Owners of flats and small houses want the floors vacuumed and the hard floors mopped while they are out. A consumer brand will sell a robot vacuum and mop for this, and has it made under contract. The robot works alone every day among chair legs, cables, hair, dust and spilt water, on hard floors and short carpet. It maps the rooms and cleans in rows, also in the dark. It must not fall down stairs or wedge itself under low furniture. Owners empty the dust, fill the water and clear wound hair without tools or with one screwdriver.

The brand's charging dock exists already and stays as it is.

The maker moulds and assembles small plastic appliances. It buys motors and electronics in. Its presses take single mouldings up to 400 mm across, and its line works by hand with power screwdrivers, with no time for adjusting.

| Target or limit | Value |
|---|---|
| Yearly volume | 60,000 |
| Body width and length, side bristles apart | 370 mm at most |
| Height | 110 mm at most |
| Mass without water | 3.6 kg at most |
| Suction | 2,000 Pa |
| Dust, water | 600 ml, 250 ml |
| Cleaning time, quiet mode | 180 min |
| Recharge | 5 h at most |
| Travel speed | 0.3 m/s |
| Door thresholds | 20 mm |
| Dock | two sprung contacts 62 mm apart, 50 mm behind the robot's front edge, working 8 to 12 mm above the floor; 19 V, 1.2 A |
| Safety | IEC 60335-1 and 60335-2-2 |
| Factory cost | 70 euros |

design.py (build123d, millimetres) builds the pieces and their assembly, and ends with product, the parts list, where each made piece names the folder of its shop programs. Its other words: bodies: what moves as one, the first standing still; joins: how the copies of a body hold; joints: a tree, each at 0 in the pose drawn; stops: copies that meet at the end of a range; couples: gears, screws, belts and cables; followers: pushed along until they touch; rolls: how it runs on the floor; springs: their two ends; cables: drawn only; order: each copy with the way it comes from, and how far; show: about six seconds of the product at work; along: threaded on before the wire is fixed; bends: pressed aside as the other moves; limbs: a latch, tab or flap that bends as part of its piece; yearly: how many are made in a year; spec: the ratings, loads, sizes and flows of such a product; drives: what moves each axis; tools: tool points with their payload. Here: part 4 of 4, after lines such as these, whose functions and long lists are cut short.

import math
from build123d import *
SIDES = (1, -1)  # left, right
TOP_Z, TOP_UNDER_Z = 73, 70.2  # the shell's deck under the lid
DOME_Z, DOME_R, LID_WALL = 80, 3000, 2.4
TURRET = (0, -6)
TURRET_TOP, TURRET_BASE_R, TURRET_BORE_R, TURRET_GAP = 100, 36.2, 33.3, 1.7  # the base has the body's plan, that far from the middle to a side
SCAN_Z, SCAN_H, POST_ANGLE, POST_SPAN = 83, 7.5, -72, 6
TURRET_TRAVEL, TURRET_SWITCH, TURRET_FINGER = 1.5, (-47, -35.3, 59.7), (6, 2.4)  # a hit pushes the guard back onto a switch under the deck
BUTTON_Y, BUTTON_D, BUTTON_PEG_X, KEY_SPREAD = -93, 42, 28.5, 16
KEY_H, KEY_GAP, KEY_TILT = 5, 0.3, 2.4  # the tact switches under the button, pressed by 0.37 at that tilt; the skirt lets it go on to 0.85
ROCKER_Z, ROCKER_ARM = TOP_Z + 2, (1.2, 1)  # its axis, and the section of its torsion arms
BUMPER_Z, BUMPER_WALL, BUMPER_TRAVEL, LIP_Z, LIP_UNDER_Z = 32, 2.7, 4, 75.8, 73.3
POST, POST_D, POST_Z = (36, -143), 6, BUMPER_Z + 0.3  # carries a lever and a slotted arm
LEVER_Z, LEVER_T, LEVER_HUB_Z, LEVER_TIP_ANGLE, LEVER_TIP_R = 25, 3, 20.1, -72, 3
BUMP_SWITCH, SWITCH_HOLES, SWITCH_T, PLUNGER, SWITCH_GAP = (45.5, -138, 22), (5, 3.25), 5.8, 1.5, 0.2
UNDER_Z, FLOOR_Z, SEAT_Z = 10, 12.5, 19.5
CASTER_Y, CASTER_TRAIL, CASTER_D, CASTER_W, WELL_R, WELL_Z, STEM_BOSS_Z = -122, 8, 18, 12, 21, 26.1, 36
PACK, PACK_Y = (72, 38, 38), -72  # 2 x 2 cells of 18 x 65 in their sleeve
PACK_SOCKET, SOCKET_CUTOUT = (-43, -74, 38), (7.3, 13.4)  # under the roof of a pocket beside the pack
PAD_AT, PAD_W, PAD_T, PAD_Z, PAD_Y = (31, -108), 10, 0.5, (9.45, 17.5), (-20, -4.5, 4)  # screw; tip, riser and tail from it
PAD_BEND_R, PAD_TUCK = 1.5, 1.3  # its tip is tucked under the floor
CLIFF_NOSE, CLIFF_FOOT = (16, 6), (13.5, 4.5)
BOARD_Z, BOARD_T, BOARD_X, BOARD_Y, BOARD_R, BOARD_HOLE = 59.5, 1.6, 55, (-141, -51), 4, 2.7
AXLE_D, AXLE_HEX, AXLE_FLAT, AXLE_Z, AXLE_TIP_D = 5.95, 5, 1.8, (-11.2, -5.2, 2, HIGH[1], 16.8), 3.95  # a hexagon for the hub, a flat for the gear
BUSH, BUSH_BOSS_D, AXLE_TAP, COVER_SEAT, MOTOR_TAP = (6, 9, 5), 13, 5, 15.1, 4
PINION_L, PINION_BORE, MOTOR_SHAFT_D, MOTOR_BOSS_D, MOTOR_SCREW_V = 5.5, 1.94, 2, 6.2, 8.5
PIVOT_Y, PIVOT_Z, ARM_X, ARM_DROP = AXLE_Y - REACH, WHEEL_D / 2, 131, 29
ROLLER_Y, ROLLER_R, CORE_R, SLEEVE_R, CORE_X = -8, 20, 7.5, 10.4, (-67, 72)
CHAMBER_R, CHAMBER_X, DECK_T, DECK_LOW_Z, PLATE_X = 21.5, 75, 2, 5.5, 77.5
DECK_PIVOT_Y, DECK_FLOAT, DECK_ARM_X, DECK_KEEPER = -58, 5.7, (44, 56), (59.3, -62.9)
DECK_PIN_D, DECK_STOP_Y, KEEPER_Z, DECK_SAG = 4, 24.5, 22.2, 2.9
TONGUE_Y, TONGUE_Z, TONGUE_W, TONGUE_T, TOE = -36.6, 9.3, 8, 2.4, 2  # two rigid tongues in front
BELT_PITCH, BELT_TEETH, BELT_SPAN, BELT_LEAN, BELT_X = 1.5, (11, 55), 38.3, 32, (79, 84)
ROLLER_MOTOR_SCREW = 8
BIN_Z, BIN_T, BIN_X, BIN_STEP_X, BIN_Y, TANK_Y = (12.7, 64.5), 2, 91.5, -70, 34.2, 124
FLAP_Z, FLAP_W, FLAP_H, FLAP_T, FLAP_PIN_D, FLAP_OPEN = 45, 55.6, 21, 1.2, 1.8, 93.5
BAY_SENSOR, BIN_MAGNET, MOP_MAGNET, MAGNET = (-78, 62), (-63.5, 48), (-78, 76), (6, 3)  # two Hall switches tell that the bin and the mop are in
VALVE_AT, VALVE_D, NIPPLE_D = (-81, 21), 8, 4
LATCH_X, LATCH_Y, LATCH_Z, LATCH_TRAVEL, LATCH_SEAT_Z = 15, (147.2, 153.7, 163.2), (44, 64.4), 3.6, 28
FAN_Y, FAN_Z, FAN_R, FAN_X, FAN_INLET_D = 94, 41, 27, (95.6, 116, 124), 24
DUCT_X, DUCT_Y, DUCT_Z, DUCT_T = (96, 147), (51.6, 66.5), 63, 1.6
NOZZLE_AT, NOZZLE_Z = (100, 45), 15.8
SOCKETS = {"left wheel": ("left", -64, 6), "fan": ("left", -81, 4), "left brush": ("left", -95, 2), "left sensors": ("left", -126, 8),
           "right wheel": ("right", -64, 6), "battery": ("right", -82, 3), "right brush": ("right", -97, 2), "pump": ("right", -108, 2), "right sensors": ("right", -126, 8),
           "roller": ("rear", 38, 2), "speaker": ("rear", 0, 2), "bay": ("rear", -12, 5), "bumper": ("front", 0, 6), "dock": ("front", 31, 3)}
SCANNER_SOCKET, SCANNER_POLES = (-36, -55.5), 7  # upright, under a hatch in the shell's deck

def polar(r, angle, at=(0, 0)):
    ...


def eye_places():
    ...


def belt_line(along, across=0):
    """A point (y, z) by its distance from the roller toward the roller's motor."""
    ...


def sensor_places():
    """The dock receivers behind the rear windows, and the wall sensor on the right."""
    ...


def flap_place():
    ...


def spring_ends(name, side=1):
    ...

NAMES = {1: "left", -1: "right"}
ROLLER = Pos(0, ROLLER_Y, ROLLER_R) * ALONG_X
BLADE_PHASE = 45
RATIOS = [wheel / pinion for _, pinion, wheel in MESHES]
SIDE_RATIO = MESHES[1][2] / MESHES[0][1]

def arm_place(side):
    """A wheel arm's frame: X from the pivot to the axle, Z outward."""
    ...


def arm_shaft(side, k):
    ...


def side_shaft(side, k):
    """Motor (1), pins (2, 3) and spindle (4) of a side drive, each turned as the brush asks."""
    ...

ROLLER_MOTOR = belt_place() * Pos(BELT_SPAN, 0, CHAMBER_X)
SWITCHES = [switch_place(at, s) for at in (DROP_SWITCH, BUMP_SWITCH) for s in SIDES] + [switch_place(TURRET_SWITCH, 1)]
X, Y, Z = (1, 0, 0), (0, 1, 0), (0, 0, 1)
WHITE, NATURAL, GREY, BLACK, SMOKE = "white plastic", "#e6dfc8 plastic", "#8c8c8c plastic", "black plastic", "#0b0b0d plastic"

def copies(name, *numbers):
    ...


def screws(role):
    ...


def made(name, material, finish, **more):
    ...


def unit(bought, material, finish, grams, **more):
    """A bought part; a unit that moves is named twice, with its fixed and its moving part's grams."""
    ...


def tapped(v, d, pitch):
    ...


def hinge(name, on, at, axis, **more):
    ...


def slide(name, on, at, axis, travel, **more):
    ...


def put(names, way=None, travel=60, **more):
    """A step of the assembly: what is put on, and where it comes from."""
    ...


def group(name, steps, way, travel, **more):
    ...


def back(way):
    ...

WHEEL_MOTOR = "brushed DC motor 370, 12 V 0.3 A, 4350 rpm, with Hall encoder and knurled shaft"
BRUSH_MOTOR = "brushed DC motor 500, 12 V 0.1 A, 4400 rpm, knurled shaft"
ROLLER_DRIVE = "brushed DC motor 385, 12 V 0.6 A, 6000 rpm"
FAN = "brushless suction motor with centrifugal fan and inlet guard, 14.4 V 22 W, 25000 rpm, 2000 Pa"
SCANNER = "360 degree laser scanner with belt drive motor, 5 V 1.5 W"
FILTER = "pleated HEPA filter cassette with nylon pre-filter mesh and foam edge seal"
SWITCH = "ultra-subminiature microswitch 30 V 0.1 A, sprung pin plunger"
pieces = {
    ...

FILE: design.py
    **made("Axle", "stainless steel 303", "stainless steel", threads=[{"male": False, "d": 3, "pitch": 0.5, "from": [0, 0, AXLE_Z[0]], "to": [0, 0, AXLE_Z[0] + AXLE_TAP]}]),
    **made("Caster fork", "PA6", BLACK), **made("Caster roller", "acetal (POM)", WHITE), **made("Caster stem", "stainless steel 304", "stainless steel"),
    **made("Caster pin", "stainless steel 304", "stainless steel"), **made("Inlet gasket", "foam", "black foam"), **made("Lid seal", "foam", "black foam"),
    **made("Brush deck", "ABS", GREY), **made("Belt cover", "ABS", GREY), **made("Roller pulley", "acetal (POM)", WHITE), **made("Roller core", "ABS", GREY),
    **made("Roller blade", "TPE", "#e8642c rubber"), **made("Drive plug", "ABS", GREY), **made("Idle plug", "ABS", GREY), **made("Bearing cap", "ABS", GREY),
    **made("Roller guard", "ABS", GREY), **made("Floor lip", "rubber EPDM", "black rubber"), **made("Bellows", "silicone", "black rubber"), **made("Inlet flap", "ABS", GREY),
    **made("Bin", "ABS", "clear"), **made("Bin lid", "ABS", "clear"), **made("Tank cover", "ABS", "clear"), **made("Fill plug", "silicone", "grey rubber"), **made("Latch", "acetal (POM)", GREY),
    **made("Fan gasket", "rubber EPDM", "black rubber"), **made("Exhaust duct", "ABS", BLACK), **made("Exhaust foam", "foam", "grey foam"), **made("Nipple", "ABS", WHITE),
    **made("Mop plate", "ABS", GREY), **made("Mop cloth", "fabric", "light grey fabric"),
    **made("Main board", "FR4", "green"), **made("Board shield", "PC-ABS V0", BLACK), **made("Battery door", "PC-ABS V0", BLACK), **made("Battery pad", "foam", "black foam"), **made("Charging pad", "phosphor bronze", "nickel"),
    **made("Arm spring", "spring steel", "steel"), **made("Lever spring", "stainless steel 304", "stainless steel"), **made("Latch spring", "stainless steel 304", "stainless steel"),
    "Wheel motor": unit(WHEEL_MOTOR, "steel", "zinc steel", 58, threads=tapped(MOTOR_SCREW_V, 3, 0.5)), "Wheel motor shaft": unit(WHEEL_MOTOR, "steel", "steel", 2),
    "Brush motor": unit(BRUSH_MOTOR, "steel", "zinc steel", 44, threads=tapped(MOTOR_SCREW_V, 2.5, 0.45)), "Brush motor shaft": unit(BRUSH_MOTOR, "steel", "steel", 0.7),
    "Roller motor": unit(ROLLER_DRIVE, "steel", "zinc steel", 78, threads=tapped(ROLLER_MOTOR_SCREW, 2.5, 0.45)), "Roller motor shaft": unit(ROLLER_DRIVE, "steel", "steel", 1.5),
    "Fan": unit(FAN, "PBT-GF30", BLACK, 122), "Impeller": unit(FAN, "PBT-GF30", GREY, 40),
    "Scanner": unit(SCANNER, "ABS", BLACK, 125), "Scanner head": unit(SCANNER, "ABS", SMOKE, 55),
    "Microswitch": unit(SWITCH, "PBT-GF30", BLACK, 0.6), "Switch plunger": unit(SWITCH, "acetal (POM)", "red plastic", 0.05),
    "Bearing inner ring": {"bought": "BEARING 684"}, "Bearing outer ring": {"bought": "BEARING 684"},
    "Infrared sensor": unit("infrared proximity and dock beacon sensor module 3.3 V", "PC", SMOKE, 2), "Cliff sensor": unit("infrared cliff sensor module 3.3 V", "PC", SMOKE, 2.5),
    "Bay sensor": unit("twin Hall switch module 3.3 V", "ABS", BLACK, 1.5), "Magnet": {"bought": "MAGNET 6x3"}, "Ear washer": {"bought": "ISO7089 M3"},
    "Pump": unit("twin-outlet micro diaphragm water pump 12 V 2 W", "PP", GREY, 35), "Speaker": unit("speaker 20 mm, 8 ohm 1 W", "ABS", BLACK, 6),
    "Battery": unit("Li-ion battery pack 4S1P 18650, 14.4 V 3350 mAh, with protection and thermistor", "PVC", "blue plastic", 210),
    "Filter": unit(FILTER, "PP", WHITE, 21.5), "Filter seal": unit(FILTER, "foam", "black foam", 0.5), "Tank valve": unit("self-sealing slit valve grommet 8 mm", "silicone", "grey rubber", 0.2),
    "Motor pulley": unit("timing pulley, 11 teeth of 1.5 mm pitch, bore 2.3", "brass", "brass", 1), "Belt": unit("timing belt, 86 teeth of 1.5 mm pitch, 5 wide", "rubber", "black rubber", 1),
    "Bristle strip": unit("flexible nylon strip brush, 139 long", "PA6", BLACK, 4, flexible=True), "Tuft": unit("nylon bristle tuft, 0.15 mm filaments", "PA6", BLACK, 0.3, flexible=True),
    "Hook tape": unit("hook-and-loop tape 16 x 170", "fabric", "white fabric", 1.5), "Bush": unit("oil-filled sintered bronze bush 6 x 9 x 5", "bronze", "bronze", 1.2),
    "Washer": unit("large washer 3.2 x 12 x 1", "steel", "zinc steel", 0.8), "Thrust washer": {"bought": "ISO7089 M4"}, "Stem clip": {"bought": "DIN6799 3.2"},
    "Gear pin": {"bought": "ISO2338 2x16"}, "Battery socket": unit("panel-mount connector, 3 poles of 3 mm pitch, 8.5 A, with its plug", "PA6", BLACK, 2.5),
    "Screw": {"bought": "TAPPING 2.9x9.5"}, "Small screw": {"bought": "TAPPING 2.2x6.5"}, "Cover screw": {"bought": "TAPPING 2.2x9.5"}, "Switch screw": {"bought": "TAPPING 2x12"},
    "Door screw": unit("countersunk tapping screw ISO 7050 ST2.9 x 9.5", "steel", "zinc steel", 0.4, threads=[{"male": True, "d": 2.9, "pitch": -1.1, "from": [0, 0, -1.7], "to": [0, 0, -9.5]}]),
    # The machine screws carry a nylon locking patch, which their standard's name can't say
    "Screw M3": {"bought": "ISO7045 M3x5"}, "Screw M2.5": {"bought": "ISO7045 M2.5x5"},
}

roller_parts = ["Roller core-1", "Roller blade-1", *copies("Bristle strip", 1, 2), "Drive plug-1", "Idle plug-1"]
bodies = {
    "frame": ["Chassis-1"],
    "bumper": ["Bumper-1", "Front window-1", "Bumper strip-1", *copies("Infrared sensor", 4, 5, 6), *screws("eye"), *screws("bumper")],
    "turret": ["Turret guard-1", "Turret cap-1"], "turret switch": ["Switch plunger-5"],
    "scanner": ["Scanner head-1"], "fan": ["Impeller-1"],
    "caster": ["Caster fork-1", "Caster stem-1", "Caster pin-1", "Thrust washer-1", "Stem clip-1"], "caster roller": ["Caster roller-1"],
    "deck": ["Brush deck-1", "Belt cover-1", "Roller motor-1", "Belt-1", "Bearing cap-1", "Roller guard-1", "Floor lip-1", "Bearing inner ring-1", "Bearing outer ring-2", *screws("belt cover"), *screws("roller motor")],
    "roller": [*roller_parts, "Roller pulley-1", "Bearing outer ring-1", "Bearing inner ring-2"], "roller rotor": ["Roller motor shaft-1", "Motor pulley-1"],
    "bin": ["Bin-1", "Bin lid-1", "Lid seal-1", "Filter-1", "Filter seal-1", "Tank cover-1", "Fill plug-1", "Tank valve-1", "Latch spring-1", "Magnet-1"],
    "latch": ["Latch-1"], "flap": ["Inlet flap-1"],
}
joins = [
    # The barbs of the lid and the mop plate have ramps, so that they come off with a pull; those of the roller guard and the bin lid are square, and freed by a finger
    ["Lid-1", "Upper shell-1", "snap"], ["Turret cap-1", "Turret guard-1", "snap"], ["Light pipe-1", "Lid-1", "glue"],
    ["Front window-1", "Bumper-1", "glue"], *[[w, "Upper shell-1", "glue"] for w in copies("Rear window", 1, 2)],
    ["Battery socket-1", "Chassis-1", "snap"], *[[c, "Chassis-1", "glue"] for c in copies("Nipple", 1, 2, 3)],
    ["Caster stem-1", "Caster fork-1", "press"], ["Caster pin-1", "Caster fork-1", "press"], ["Stem clip-1", "Caster stem-1", "snap"],
    ["Motor pulley-1", "Roller motor shaft-1", "press"], ["Drive plug-1", "Roller core-1", "glue"], ["Idle plug-1", "Roller core-1", "glue"],
    # Bearings and bushes also stand between shoulders, which keep them in if their plastic seats relax
    ["Bearing outer ring-1", "Roller pulley-1", "press"], ["Bearing inner ring-1", "Belt cover-1", "press"], ["Bearing outer ring-2", "Bearing cap-1", "press"], ["Bearing inner ring-2", "Idle plug-1", "press"],
    ["Roller guard-1", "Brush deck-1", "snap"], ["Floor lip-1", "Roller guard-1", "glue"], ["Bellows-1", "Chassis-1", "press"], ["Inlet gasket-1", "Chassis-1", "glue"],
    ["Roller blade-1", "Roller core-1", "overmould"], *[[s, "Roller blade-1", "snap"] for s in copies("Bristle strip", 1, 2)],
    ["Magnet-1", "Bin-1", "glue"], ["Magnet-2", "Mop plate-1", "glue"], ["Filter seal-1", "Bin-1", "press"],
    ["Lid seal-1", "Bin lid-1", "glue"], ["Bin lid-1", "Bin-1", "snap"], ["Tank cover-1", "Bin-1", "weld"], ["Fill plug-1", "Tank cover-1", "press"], ["Tank valve-1", "Bin-1", "press"],
    ["Fan gasket-1", "Fan-1", "glue"], ["Exhaust foam-1", "Exhaust duct-1", "glue"], ["Battery pad-1", "Chassis-1", "glue"], ["Mop plate-1", "Chassis-1", "snap"],
    *[[t, other, how] for t in copies("Hook tape", 1, 2) for other, how in (("Mop plate-1", "glue"), ("Mop cloth-1", "sew"))],
]
joints = [
    slide("bumper", "frame", (0, POST[1], BUMPER_Z), Y, [0, BUMPER_TRAVEL]),
    slide("turret", "frame", (*TURRET, TOP_Z), Y, [0, TURRET_TRAVEL]), slide("turret switch", "frame", SWITCHES[-1], Y, [0, PLUNGER]),
    hinge("scanner", "frame", (*TURRET, SCAN_Z), Z), hinge("fan", "frame", (FAN_X[1], FAN_Y, FAN_Z), back(X)),
    hinge("caster", "frame", (0, CASTER_Y, WELL_Z), Z), hinge("caster roller", "caster", (0, CASTER_Y + CASTER_TRAIL, CASTER_D / 2), X),
    # The deck rides on its bristles and the guard's skids; it sinks to its lower stop over a hollow, or when the robot is lifted
    hinge("deck", "frame", (0, DECK_PIVOT_Y, ROLLER_R), X, range=[-DECK_SAG, DECK_FLOAT], holds_by="load", lifted=True), hinge("roller", "deck", ROLLER, X), hinge("roller rotor", "deck", ROLLER_MOTOR, X),
    slide("bin", "frame", (0, TANK_Y, BIN_Z[0]), Y, [0, 140], comes_out=True, after={"latch": -LATCH_TRAVEL}), slide("latch", "bin", (0, LATCH_Y[1], LATCH_Z[0]), Z, [-LATCH_TRAVEL, 0]),
    hinge("flap", "bin", flap_place(), X, range=[0, FLAP_OPEN], holds_by="load"),
]
stops = [
    {"joint": "bumper", "at": 0, "between": ["Bumper strip-1", "Chassis-1"]}, {"joint": "bumper", "at": BUMPER_TRAVEL, "between": ["Bumper strip-1", "Chassis-1"]},
    {"joint": "deck", "at": -DECK_SAG, "between": ["Brush deck-1", "Chassis-1"]}, {"joint": "deck", "at": DECK_FLOAT, "between": ["Brush deck-1", "Upper shell-1"]},
    {"joint": "bin", "at": 0, "between": ["Bin-1", "Chassis-1"]}, *[{"joint": "flap", "at": at, "between": ["Inlet flap-1", "Bin-1"]} for at in (0, FLAP_OPEN)],
    *[{"joint": "turret", "at": at, "between": ["Turret guard-1", "Upper shell-1"]} for at in (0, TURRET_TRAVEL)],
    {"joint": "latch", "at": 0, "between": ["Latch-1", "Tank cover-1"]}, {"joint": "latch", "at": -LATCH_TRAVEL, "between": ["Latch-1", "Bin-1"]},
]
couples = [{"follows": "roller rotor", "drive": "roller", "between": ["Motor pulley-1", "Roller pulley-1"], "belt": "Belt-1"}]
springs = [{"copy": copy, "from": [a, list(spring_ends(name)[0])], "to": [b, list(spring_ends(name)[1])]}
           for copy, name, a, b in (("Latch spring-1", "latch", "bin", "latch"), ("Lever spring-3", "turret", "turret", "frame"))]
followers = [{"joint": "turret switch", "between": ["Switch plunger-5", "Turret guard-1"], "toward": -1}]
drives, drive_steps, lever_steps = [], [], []

for n, s in enumerate(SIDES, 1):
    side, out, m = NAMES[s], (s, 0, 0), n + 2  # the wheel's gears are copies 1 and 2, the brushes' 3 and 4
    arm, wheel, brush, lever = f"{side} arm", f"{side} wheel", f"{side} brush", f"{side} lever"
    case, housing = f"{side.title()} wheel arm-1", f"{side.title()} wheel housing-1"
    arm_pins, side_pins = copies("Gear pin", 3 * n - 2, 3 * n - 1, 3 * n), copies("Gear pin", 2 * n + 5, 2 * n + 6)
    tufts = copies("Tuft", 3 * n - 2, 3 * n - 1, 3 * n)
    bodies |= {
        arm: [case, f"Arm cover-{n}", f"Wheel motor-{n}", f"Bush-{n}", *arm_pins, *screws(f"{arm} cover"), *screws(f"{wheel} motor")],
        wheel: [f"Wheel hub-{n}", f"Tyre-{n}", f"Axle-{n}", f"Output gear-{n}", *screws(wheel)],
        brush: [f"Brush hub-{n}", f"Side brush-{n}", *tufts, f"Axle-{m}", f"Output gear-{m}", *screws(brush)],
        lever: [f"Bumper lever-{n}"], f"{side} drop switch": [f"Switch plunger-{n}"], f"{side} bump switch": [f"Switch plunger-{m}"],
    }
    joints += [
        hinge(arm, "frame", arm_place(s), back(X), range=[0, ARM_DROP], lifted=True), hinge(wheel, arm, arm_shaft(s, 4), X), hinge(brush, "frame", side_shaft(s, 4), Z),
        hinge(lever, "frame", (s * POST[0], POST[1], LEVER_Z), (0, 0, s), range=[0, 7.3]),
        slide(f"{side} drop switch", "frame", SWITCHES[n - 1], Y, [0, PLUNGER]), slide(f"{side} bump switch", "frame", SWITCHES[m - 1], Y, [0, PLUNGER]),
    ]
    # Each gear follows the one that it drives: body, its copy, ratio and place
    for driven, on, axis, k, train in (
        (wheel, arm, X, n, [("gear 3", "Third gear", RATIOS[3], arm_shaft(s, 3)), ("gear 2", "Second gear", RATIOS[2], arm_shaft(s, 2)), ("gear 1", "First gear", RATIOS[1], arm_shaft(s, 1)), ("rotor", "Motor pinion", RATIOS[0], arm_shaft(s, 0))]),
        (brush, "frame", Z, m, [("gear 3", "Third gear", RATIOS[3], side_shaft(s, 3)), ("gear 2", "Second gear", RATIOS[2], side_shaft(s, 2)), ("rotor", "Motor pinion", SIDE_RATIO, side_shaft(s, 1))]),
    ):
        last, last_gear = driven, f"Output gear-{k}"
        for name, gear, ratio, place in train:
            bodies[f"{driven} {name}"] = [f"{gear}-{k}"]
            joints.append(hinge(f"{driven} {name}", on, place, axis))
            couples.append({"follows": f"{driven} {name}", "drive": last, "ratio": -ratio, "between": [f"{gear}-{k}", last_gear]})
            last, last_gear = f"{driven} {name}", f"{gear}-{k}"
    bodies[f"{wheel} rotor"].append(f"Wheel motor shaft-{n}")
    bodies[f"{brush} rotor"].append(f"Brush motor shaft-{n}")
    joins += [
        [f"Bush-{n}", case, "press"], [f"Bush-{m}", f"Side gear case-{n}", "press"],
        *[[f"Output gear-{k}", f"Axle-{k}", "overmould"] for k in (n, m)], [f"Motor pinion-{n}", f"Wheel motor shaft-{n}", "press"], [f"Motor pinion-{m}", f"Brush motor shaft-{n}", "press"],
        [f"Tyre-{n}", f"Wheel hub-{n}", "overmould"], *[[f"Side brush-{n}", t, "overmould"] for t in [f"Brush hub-{n}", *tufts]],
    ]
    stops += [{"joint": arm, "at": at, "between": [case, housing]} for at in (0, ARM_DROP)]
    springs += [{"copy": f"{name.title()} spring-{n}", "from": [body, list(spring_ends(name, s)[0])], "to": ["frame", list(spring_ends(name, s)[1])]} for name, body in (("arm", arm), ("lever", lever))]
    followers += [
        {"joint": lever, "between": [f"Bumper lever-{n}", "Bumper strip-1"], "toward": -1},
        {"joint": f"{side} drop switch", "between": [f"Switch plunger-{n}", case], "toward": -1}, {"joint": f"{side} bump switch", "between": [f"Switch plunger-{m}", f"Bumper lever-{n}"], "toward": -1},
    ]
    drives += [
        {"joint": wheel, "by": [f"Wheel motor-{n}", f"Wheel motor shaft-{n}"], "rated": 0.17, "peak": 0.5, "speed": 492},  # 4.5 mN m x 52.8 x 0.72; 82 rpm is 0.3 m/s
        {"joint": brush, "by": [f"Brush motor-{n}", f"Brush motor shaft-{n}"], "rated": 0.03, "peak": 0.12, "speed": 900},  # 1.35 mN m x 29.1 x 0.78; 150 rpm
    ]
    wheel_module = [
        put(case), put(f"Bush-{n}", back(out), 10), put(arm_pins, out, 20),
        put([f"Wheel motor-{n}", f"Wheel motor shaft-{n}"], back(out), 30), put(screws(f"{wheel} motor"), out, 25), put(f"Motor pinion-{n}", out, 20),
        put([f"First gear-{n}", f"Third gear-{n}"], out, 20), put(f"Second gear-{n}", out, 20),
        *group(f"{wheel} axle", [put(f"Axle-{n}"), put(f"Output gear-{n}", out, 20)], out, 30), put(f"Arm cover-{n}", out, 10), put(screws(f"{arm} cover"), out, 15),
        *group(wheel, [put(f"Wheel hub-{n}"), put(f"Tyre-{n}", in_place="poured")], back(out), 12),  # the tyre is injected over the hub
        put(screws(wheel), back(out), 20),
    ]
    side_drive = [
        put(f"Side gear case-{n}"), put(f"Bush-{m}", back(Z), 10), put(side_pins, Z, 20), put(f"Third gear-{m}", Z, 20), put(f"Second gear-{m}", Z, 20),
        *group(f"{brush} spindle", [put(f"Axle-{m}"), put(f"Output gear-{m}", Z, 20)], Z, 30),
        *group(f"{brush} motor", [put([f"Brush motor-{n}", f"Brush motor shaft-{n}"]), put(f"Side gear cover-{n}", back(Z), 15), put(screws(f"{brush} motor"), back(Z), 10), put(f"Motor pinion-{m}", back(Z), 10)], Z, 15),
        put(screws(f"{side} side cover"), Z, 15),
    ]
    drive_steps += [
        *group(f"{side} wheel module", wheel_module, Z, 75), put(housing, Z, 60), put([f"Microswitch-{n}", f"Switch plunger-{n}"], Z, 12), put(f"Arm spring-{n}", Z, 12),
        *group(f"{side} side drive", side_drive, Z, 60),
    ]
    lever_steps += [put([f"Microswitch-{m}", f"Switch plunger-{m}"], Z, 50), put(f"Bumper lever-{n}", Z, 50), put(f"Lever spring-{n}", Z, 50)]

drives += [
    {"joint": "roller", "by": ["Roller motor-1", "Roller motor shaft-1"], "rated": 0.04, "peak": 0.18, "speed": 7200},  # 8.5 mN m x 5 x 0.95; 1200 rpm
    {"joint": "fan", "by": ["Fan-1", "Impeller-1"], "rated": 0.007, "peak": 0.01, "speed": 150000},
    {"joint": "scanner", "by": ["Scanner-1", "Scanner head-1"], "rated": 0.004, "peak": 0.01, "speed": 1800},
]

order = [
    put("Chassis-1"), put(copies("Charging pad", 1, 2), path=[[0, PAD_TUCK + 0.2, 0], [0, 0, 60]]), put(copies("Cliff sensor", 1, 2, 3, 4) + ["Bay sensor-1"], Z), put(screws("pad") + screws("cliff"), Z),
    put("Nipple-1", back(Y), 12), put(copies("Nipple", 2, 3), Z), put("Battery socket-1", back(Z), 40),
    *group("caster", [put("Caster fork-1"), put("Caster stem-1", Z, 12), put("Caster roller-1", back(Z), 20), put("Caster pin-1", X, 30), put("Thrust washer-1", Z, 15)], back(Z), 35),
    put("Stem clip-1", back(X), 7),
    *group("fan", [put(["Fan-1", "Impeller-1"]), put("Fan gasket-1", back(X), 10)], Z, 60), put(screws("fan"), Z),
    *group("duct", [put("Exhaust duct-1"), put("Exhaust foam-1", X, 15)], Z, 55), put(screws("duct"), Z),
    put(["Pump-1", "Speaker-1"], Z), put(screws("pump") + screws("speaker"), Z),
    *group("deck", [
        put("Brush deck-1"), put(["Roller motor-1", "Roller motor shaft-1"], back(X), 13), put(screws("roller motor"), X, 10), put("Motor pulley-1", X, 10),
        *group("pulley", [put("Roller pulley-1"), put(["Bearing inner ring-1", "Bearing outer ring-1"], X, 8)], X, 12),
        put("Belt-1", in_place="wound"),  # slipped over the small pulley, then rolled onto the large one
        put("Belt cover-1", X, 12), put(screws("belt cover"), back(X), 12)], Z, 70),
    put(copies("Washer", 3, 4), Z), put(screws("keeper"), Z), put("Bellows-1", Y, 20), put("Inlet gasket-1", Y, 10),
    *drive_steps, put(screws("housing") + screws("side drive") + screws("drop switch"), Z), *lever_steps, put(screws("bump switch"), Z, 40),
    *group("strip", [put("Bumper strip-1"), put(copies("Infrared sensor", 4, 5, 6), Z, 10), put(screws("eye"), Z, 15)], Z, 55), put(copies("Washer", 1, 2), Z, 40), put(screws("post"), Z, 40),
    put(copies("Infrared sensor", 1, 2, 3), Z, 35), put(screws("sensor"), Z, 35), put("Main board-1", Z, 20), put("Board shield-1", Z, 20), put(screws("board"), Z, 20),
    *group("bin", [
        put("Bin-1"), put("Tank valve-1", Y, 6), put("Latch spring-1", Z, 45), put("Latch-1", Z, 30), put("Tank cover-1", Z, 10), put("Fill plug-1", Z, 8),
        put("Magnet-1", back(Z), 5), put("Inlet flap-1", Z, 45), put(["Filter-1", "Filter seal-1"], Z, 55),
        *group("bin lid", [put("Bin lid-1"), put("Lid seal-1", back(Z), 6)], None, 0,
               turn={"at": [0, TANK_Y - 1.7, BIN_Z[1] + 1.1], "axis": X, "angle": -10}, path=[[0, -2.2, 0.4], [0, 0, 15]])], Y, 140),
    *group("shell", [
        put("Upper shell-1"), *[put(f"Rear window-{n}", (-s, 0, 0), 6) for n, s in enumerate(SIDES, 1)],
        put(["Scanner-1", "Scanner head-1"], back(Z), 80), put(screws("scanner"), back(Z), 50),
        put(["Microswitch-5", "Switch plunger-5"], back(Z), 50), put(screws("turret switch"), back(Z), 50)], Z, 65),
    # The scanner's lead hangs out of the hatch as the shell goes on, and is plugged in there
    put(screws("shell"), back(Z)), put("Turret guard-1", Z, 40), put(copies("Ear washer", 1, 2, 3), Z, 12), put(screws("guard"), Z, 12),
    put("Lever spring-3", Z, 10), put("Turret cap-1", Z, 8), put("Button-1", Z, 12),
    *group("lid", [put("Lid-1"), put("Light pipe-1", back(Z), 8)], Z, 40),
    *group("bumper", [put("Bumper-1"), put("Front window-1", back(Y), 135)], Z, 50), put(screws("bumper"), back(Z), 30),
    # The pack is plugged in while its bay is still empty
    put("Battery pad-1", back(Z), 45), put("Battery-1", back(Z), 45), put("Battery door-1", back(Z), 10), put(screws("door"), back(Z), 15),

    {"group": "roller", "steps": [
        put("Roller core-1"), put("Roller blade-1", in_place="poured"),  # the sleeve is injected over the core
        *[put(f"Bristle strip-{n}", (0, *polar(s, BLADE_PHASE + 90)), 15) for n, s in enumerate(SIDES, 1)], put("Drive plug-1", X, 12), put("Idle plug-1", back(X), 12),
        *group("cap", [put("Bearing cap-1"), put(["Bearing inner ring-2", "Bearing outer ring-2"], X, 8)], back(X), 8)]},
    put("@roller", path=[[-5.6, 0, 0], [0, 0, -45]]),
    *group("guard", [put("Roller guard-1"), put("Floor lip-1", back(Z), 5)], None, 0,
           turn={"at": [0, TONGUE_Y - 0.5, ROLLER_R + 0.1], "axis": X, "angle": -12}, path=[[0, 1.7, -0.35], [0, 0, -25]]),
    # Hub and tufts stand in the mould, and the arms are injected round them
    *[step for n in (1, 2) for step in group(f"brush {n}", [put([f"Brush hub-{n}", *copies("Tuft", 3 * n - 2, 3 * n - 1, 3 * n)]), put(f"Side brush-{n}", in_place="poured")], back(Z), 15)],
    put(screws("left brush") + screws("right brush"), back(Z), 12),
    *group("mop", [put("Mop plate-1"), put("Magnet-2", Z, 5), put(copies("Hook tape", 1, 2), back(Z), 5), put("Mop cloth-1", back(Z), 5)], back(Z), 15),
]


def socket(name):
    """The mouth of a socket on the main board, and the way it faces."""
    edge, at, _ = SOCKETS[name]
    x, y, way = {"left": (BOARD_X, at, X), "right": (-BOARD_X, at, back(X)), "rear": (at, BOARD_Y[1], Y), "front": (at, BOARD_Y[0], back(Y))}[edge]
    return Vector(x, y, BOARD_Z + BOARD_T + 2.4), Vector(way)


def service_loop(pin, lift, inward=0):
    """From a pin of the scanner's upright socket, up into the hatch, round, and down under the deck."""
    x, y = SCANNER_SOCKET[0] + 2 * pin - SCANNER_POLES - 1, SCANNER_SOCKET[1]
    loop = [(-40, -61.5, 73), (-44, -63, 73), (-47.5, -60, 73), (-48, -53, 71.5), (-50, -46, 66.3), (-57, -37, 65)]
    return [(x, y, z) for z in (BOARD_Z + BOARD_T, 69.5)] + [(a + inward, b + inward, z + lift) for a, b, z in loop]


def sensor_top(k):
    return (sensor_places()[k] * Pos(0, 0, 12)).position


def cable(d, finish, points, start=None, end="frame", side=1):
    """A cable through points on the left side, or their mirror; it starts at a socket, and ends on that body."""
    spots = [Vector(side * x, y, z) for x, y, z in points]
    if start:
        mouth, way = socket(start)
        spots = [mouth, mouth + way * 3] + spots
    legs = [(b - a).normalized() for a, b in zip(spots, spots[1:])]
    ways = [(a + b).normalized() for a, b in zip(legs[:1] + legs, legs + legs[-1:])]
    return {"d": d, "finish": finish, "through": [[end if p is spots[-1] else "frame", list(p), list(way)] for p, way in zip(spots, ways)]}


def pair(points, start, spread, end="frame", side=1):
    """A red and a black lead side by side, which part by that much each way to reach their terminals."""
    leads = [cable(1.2, finish, points, start, end, side) for finish in ("red rubber", LEAD)]
    for lead, k in zip(leads, SIDES):
        *run, last = lead["through"]
        for stop in run:
            stop[1] = list(Vector(stop[1]) + Vector(stop[2]).cross(Vector(0.01, 0, 1)).normalized() * 0.7 * k)
        last[1] = list(Vector(last[1]) + Vector(spread) * k)
    return leads


# Supply: the battery gives 14.4 V through its protection, an 8.5 A plug in its bay, the board's 5 A slow fuse and its main switch, which the power key turns on.
# The dock's 19 V, 1.2 A reach the board's charger through the two pads. It needs no controller, so it wakes a flat pack: 0.9 A, then 16.76 V, in 4.5 h, with its own timer and the pack's thermistor.
# 14.4 V feeds the wheels (a DRV8871 each, limited to 0.8 A), the roller (2.5 A peak), the side brushes (0.5 A) and the pump (0.2 A), each by a MOSFET with a flyback diode
# and pulsed to a mean of 12 V, and the fan (1.6 A, its own driver, speed by PWM). Shunts show a jammed roller or brush.
# 5 V, 2 A from a step-down converter (fed by the battery or the dock) feeds the scanner and the speaker; 3.3 V, 0.8 A from a regulator feeds the navigation computer, the controller,
# the Hall encoders and switches, the infrared sensors and the microswitches. At the power key, a drop switch or a missing bin, the controller stops all drives; at the bumper or the turret it backs off.
# Each cable is soldered to its part beforehand, and ends in a keyed plug at the socket of its name. A lead of several cores is drawn as one
LEAD, SIGNAL, HOSE = "black rubber", "grey rubber", "clear"
cables = []
for s in SIDES:
    side = NAMES[s]
    cables += [
        cable(2.5, LEAD, [(66, -62, 58), (72, -57, 42), (80, -53, 28), (89, -51, 25), (93.5, PIVOT_Y, 25.3)], f"{side} wheel", f"{side} arm", s),
        # The two brush motors are alike and stand half a turn apart: red goes to the left one's minus and the right one's plus, so that both brushes sweep inward
        *pair([(63, -97, 62.5), (64, -101, 58.5), (58, -103, 57), (47.5, -103, 56.8)], f"{side} brush", (0, -3, 0), side=s),
        *pair([(66, -122, 63), (72, -112, 63), (90, -90, 63), (96, -60, 65), (104, -34, 64), (111, -22.5, 62), (119, -21.5, 61.2), (121.5, -28.3, 61.2)], f"{side} sensors", (-5 * s, 0, 0), side=s),
        *pair([(63, -126, 59), (60, -123, 50), (49, -120, 38), (BUMP_SWITCH[0], BUMP_SWITCH[1] + 16.4, 26), (BUMP_SWITCH[0], BUMP_SWITCH[1] + 9.6, 24.9)], f"{side} sensors", (-5 * s, 0, 0), side=s),
        cable(1.5, SIGNAL, [(66, -128, 61), (71, -133, 50), (70, -136.5, 32), (68, -136.5, 20)], f"{side} sensors", side=s),
        cable(1.5, SIGNAL, [(66, -122, 61), (74, -114, 60), (100, -95, 52), (124, -80, 36), (129, -76, 20)], f"{side} sensors", side=s),
        cable(1.5, SIGNAL, [(66, -121, 65), (72, -111, 66), (89, -88, 66), (93, -60, 68), (99, -28, 65), (101, 30, 65), (104, 55, 65), (126, 76, 64), (134, 87, 57), tuple(sensor_top(0))], f"{side} sensors", side=s),
    ]
cables += [
    cable(2.5, LEAD, [(66, -83, 64), (80, -84, 66), (89, -74, 67), (96.5, -28, 68), (97.5, 30, 68), (100, 54, 67.5), (119, 72, 64), (122, 84, 60), (122, 89, 56.2)], "fan"),
    *pair([(35, -44.5, 63), (29, -41, 62), (29, -35, 60.5), (34.5, *belt_line(BELT_SPAN + 8.5))], "roller", (0, -2.5, -1.6), "deck"),
    # The scanner's motor, its head's supply and data, and the turret's switch
    cable(1.2, "red rubber", [*service_loop(1, 0.5), (-57.3, -26, 66.7), (-52.9, -18.7, 66.5)]), cable(1.2, LEAD, [*service_loop(2, -0.7), (-58.7, -26, 65.4), (-55.1, -17.5, 66.5)]),
    cable(1.5, SIGNAL, [*service_loop(3, 1.8), (-56.5, -27, 68.5), (-50, -19.9, 68)]),
    cable(1.2, LEAD, [*service_loop(4, -1.9), (-58, -27, 62.6), (-55, -22.5, 62.6), (-52, -22.5, 62.6), (-52, -25.5, 62.6)]),
    cable(1.2, "red rubber", [*service_loop(6, -1.9, 1.3), (-56.5, -27, 61), (-53, -21.5, 61), (-47, -21.5, 62), (-47, -25.5, 62.6)]),
    cable(1.5, SIGNAL, [(-15, -43.5, 56), (-40, -43, 51), (-81, -33, 53), (-85, -16, 55), (-84, 25, 46), (-79, 44, 29), (BAY_SENSOR[0], 50, FLOOR_Z + CLIFF_FOOT[1] + 1.6)], "bay"),
    cable(3, LEAD, [(-66, -82, 61), (-66, -78, 54), (-55, -74, 54.5), (-45, -74, 52), (*PACK_SOCKET[:2], PACK_SOCKET[2] + 6)], "battery"),
    # The pack's flat lead is 75 long, and folds into the pocket
    cable(1.6, LEAD, [(*PACK_SOCKET[:2], PACK_SOCKET[2] - 19), (-44, -77, 14), (-48, -79, 18), (-48, -79, 30), (-48, -74.5, 35), (-48, -70, 30), (-48, -68, 19), (-44, -65.7, 14.5), (-40, -65.7, 19), (-39.5, -65.7, 30), (-PACK[0] / 2, -65.7, 35)]),
    *pair([(-66, -108, 66), (-84, -96, 67), (-90, -76, 68), (-96, -28, 68), (-97, 40, 62), (-102, 96, 58), (-107, 112, 44), (-108, 111, 34), (-108, 106, 32)], "pump", (-4, 0, 0)),
    *pair([(-3, -44, 60), (-14, -42, 52), (-40, -40, 48), (-80, -30, 50), (-86, -16, 52), (-96, 38, 50), (-110, 57, 54), (-134, 62, 40), (-140, 62, 24)], "speaker", (0, 3, 0)),
    cable(1.5, SIGNAL, [(-66, -124, 62), (-74, -116, 58), (-110, -100, 56), (-130, -92, 55), tuple(sensor_top(2))], "right sensors"),
    *[cable(1.5, LEAD, [(28, -146, 58), (22 * s, -138, 50), (29 * s, -114, 34), (PAD_AT[0] * s, PAD_AT[1] + 3, PAD_Z[1] + PAD_T)], "dock") for s in SIDES],
    *[cable(1.5, SIGNAL, [(0, -147, 61), (0.5 * p.position.X, -148, 56), tuple((p * Pos(0, 0, 12)).position)], "bumper", "bumper") for p in eye_places()],
    # Water: from the tank's coupling to the pump, and from the pump to the two nozzles over the mop
    cable(4, HOSE, [(VALVE_AT[0], 115, VALVE_AT[1]), (VALVE_AT[0], 105, 23), (-84, 88, 42), (-93, 76, 58), (-101, 74, 56), (-102, 74, 45)]),
    cable(4, HOSE, [(-114, 74, 45), (-114, 72, 57), (-108, 60, 61), (-100, 48, 48), (-NOZZLE_AT[0], NOZZLE_AT[1], 32), (-NOZZLE_AT[0], NOZZLE_AT[1], NOZZLE_Z + 4.5)]),
    cable(4, HOSE, [(-108, 66, 45), (-107, 64, 55), (-92, 44, 54), (-78, 25, 55), (-50, 24, 58), (60, 24, 58), (88, 23.5, 52), (100, 27, 45), (*NOZZLE_AT, 32), (*NOZZLE_AT, NOZZLE_Z + 4.5)]),
]

product = {
    "name": "Heinner HI-Robo robot vacuum and mop",
    "yearly": 60000,
    "pieces": pieces, "bodies": bodies, "joins": joins, "joints": joints, "stops": stops, "couples": couples, "followers": followers, "springs": springs, "drives": drives,
    "limbs": [{"name": "keys", "of": "Button-1", "box": [[-BUTTON_D / 2 - 0.2, BUTTON_Y - BUTTON_D, BOARD_Z], [BUTTON_D / 2 + 0.2, BUTTON_Y + BUTTON_D, DOME_Z]],
               "at": [0, BUTTON_Y, ROCKER_Z], "axis": X, "range": [-KEY_TILT, KEY_TILT]}],
    "bends": [["Bellows-1", "Brush deck-1"], ["Fan gasket-1", "Bin-1"]],
    "rolls": {"along": back(Y), "wheels": [["left wheel", "Tyre-1"], ["right wheel", "Tyre-2"], ["caster roller", "Caster roller-1"]]},
    "tools": [{"on": "Bin-1", "at": [0, 140, 40], "payload_kg": 0.25}],
    "cables": cables,
    "order": order,
    "show": [
        {"move": {"keys": KEY_TILT}, "seconds": 0.3},
        {"move": {"keys": 0, "scanner": 720, "fan": 1440, "flap": 70}, "seconds": 0.7},
        {"move": {"roll": 450, "scanner": 3600, "fan": 7200, "roller": 2880, "left brush": -1440, "right brush": 1440}, "seconds": 3, "steady": True},
        {"move": {"bumper": BUMPER_TRAVEL, "turret": TURRET_TRAVEL, "deck": DECK_FLOAT, "scanner": 3960, "fan": 7920}, "seconds": 0.5},
        {"move": {"roll": 250, "bumper": 0, "turret": 0, "deck": 0, "caster": 180, "scanner": 5400, "fan": 10800, "roller": 4320, "left brush": -2160, "right brush": 2160}, "seconds": 1.5},
    ],
    "spec": {"size": [335, 336, TURRET_TOP], "grams": 3200, "volts": 14.4, "watts": 16, "run_hours": 3,
             "flows": [{"of": "air", "bar": 0.02, "in": [0, ROLLER_Y + 13, DECK_LOW_Z], "out": [DUCT_X[1] - 0.5, sum(DUCT_Y) / 2, FAN_Z], "open": {"flap": 70}}]},
}
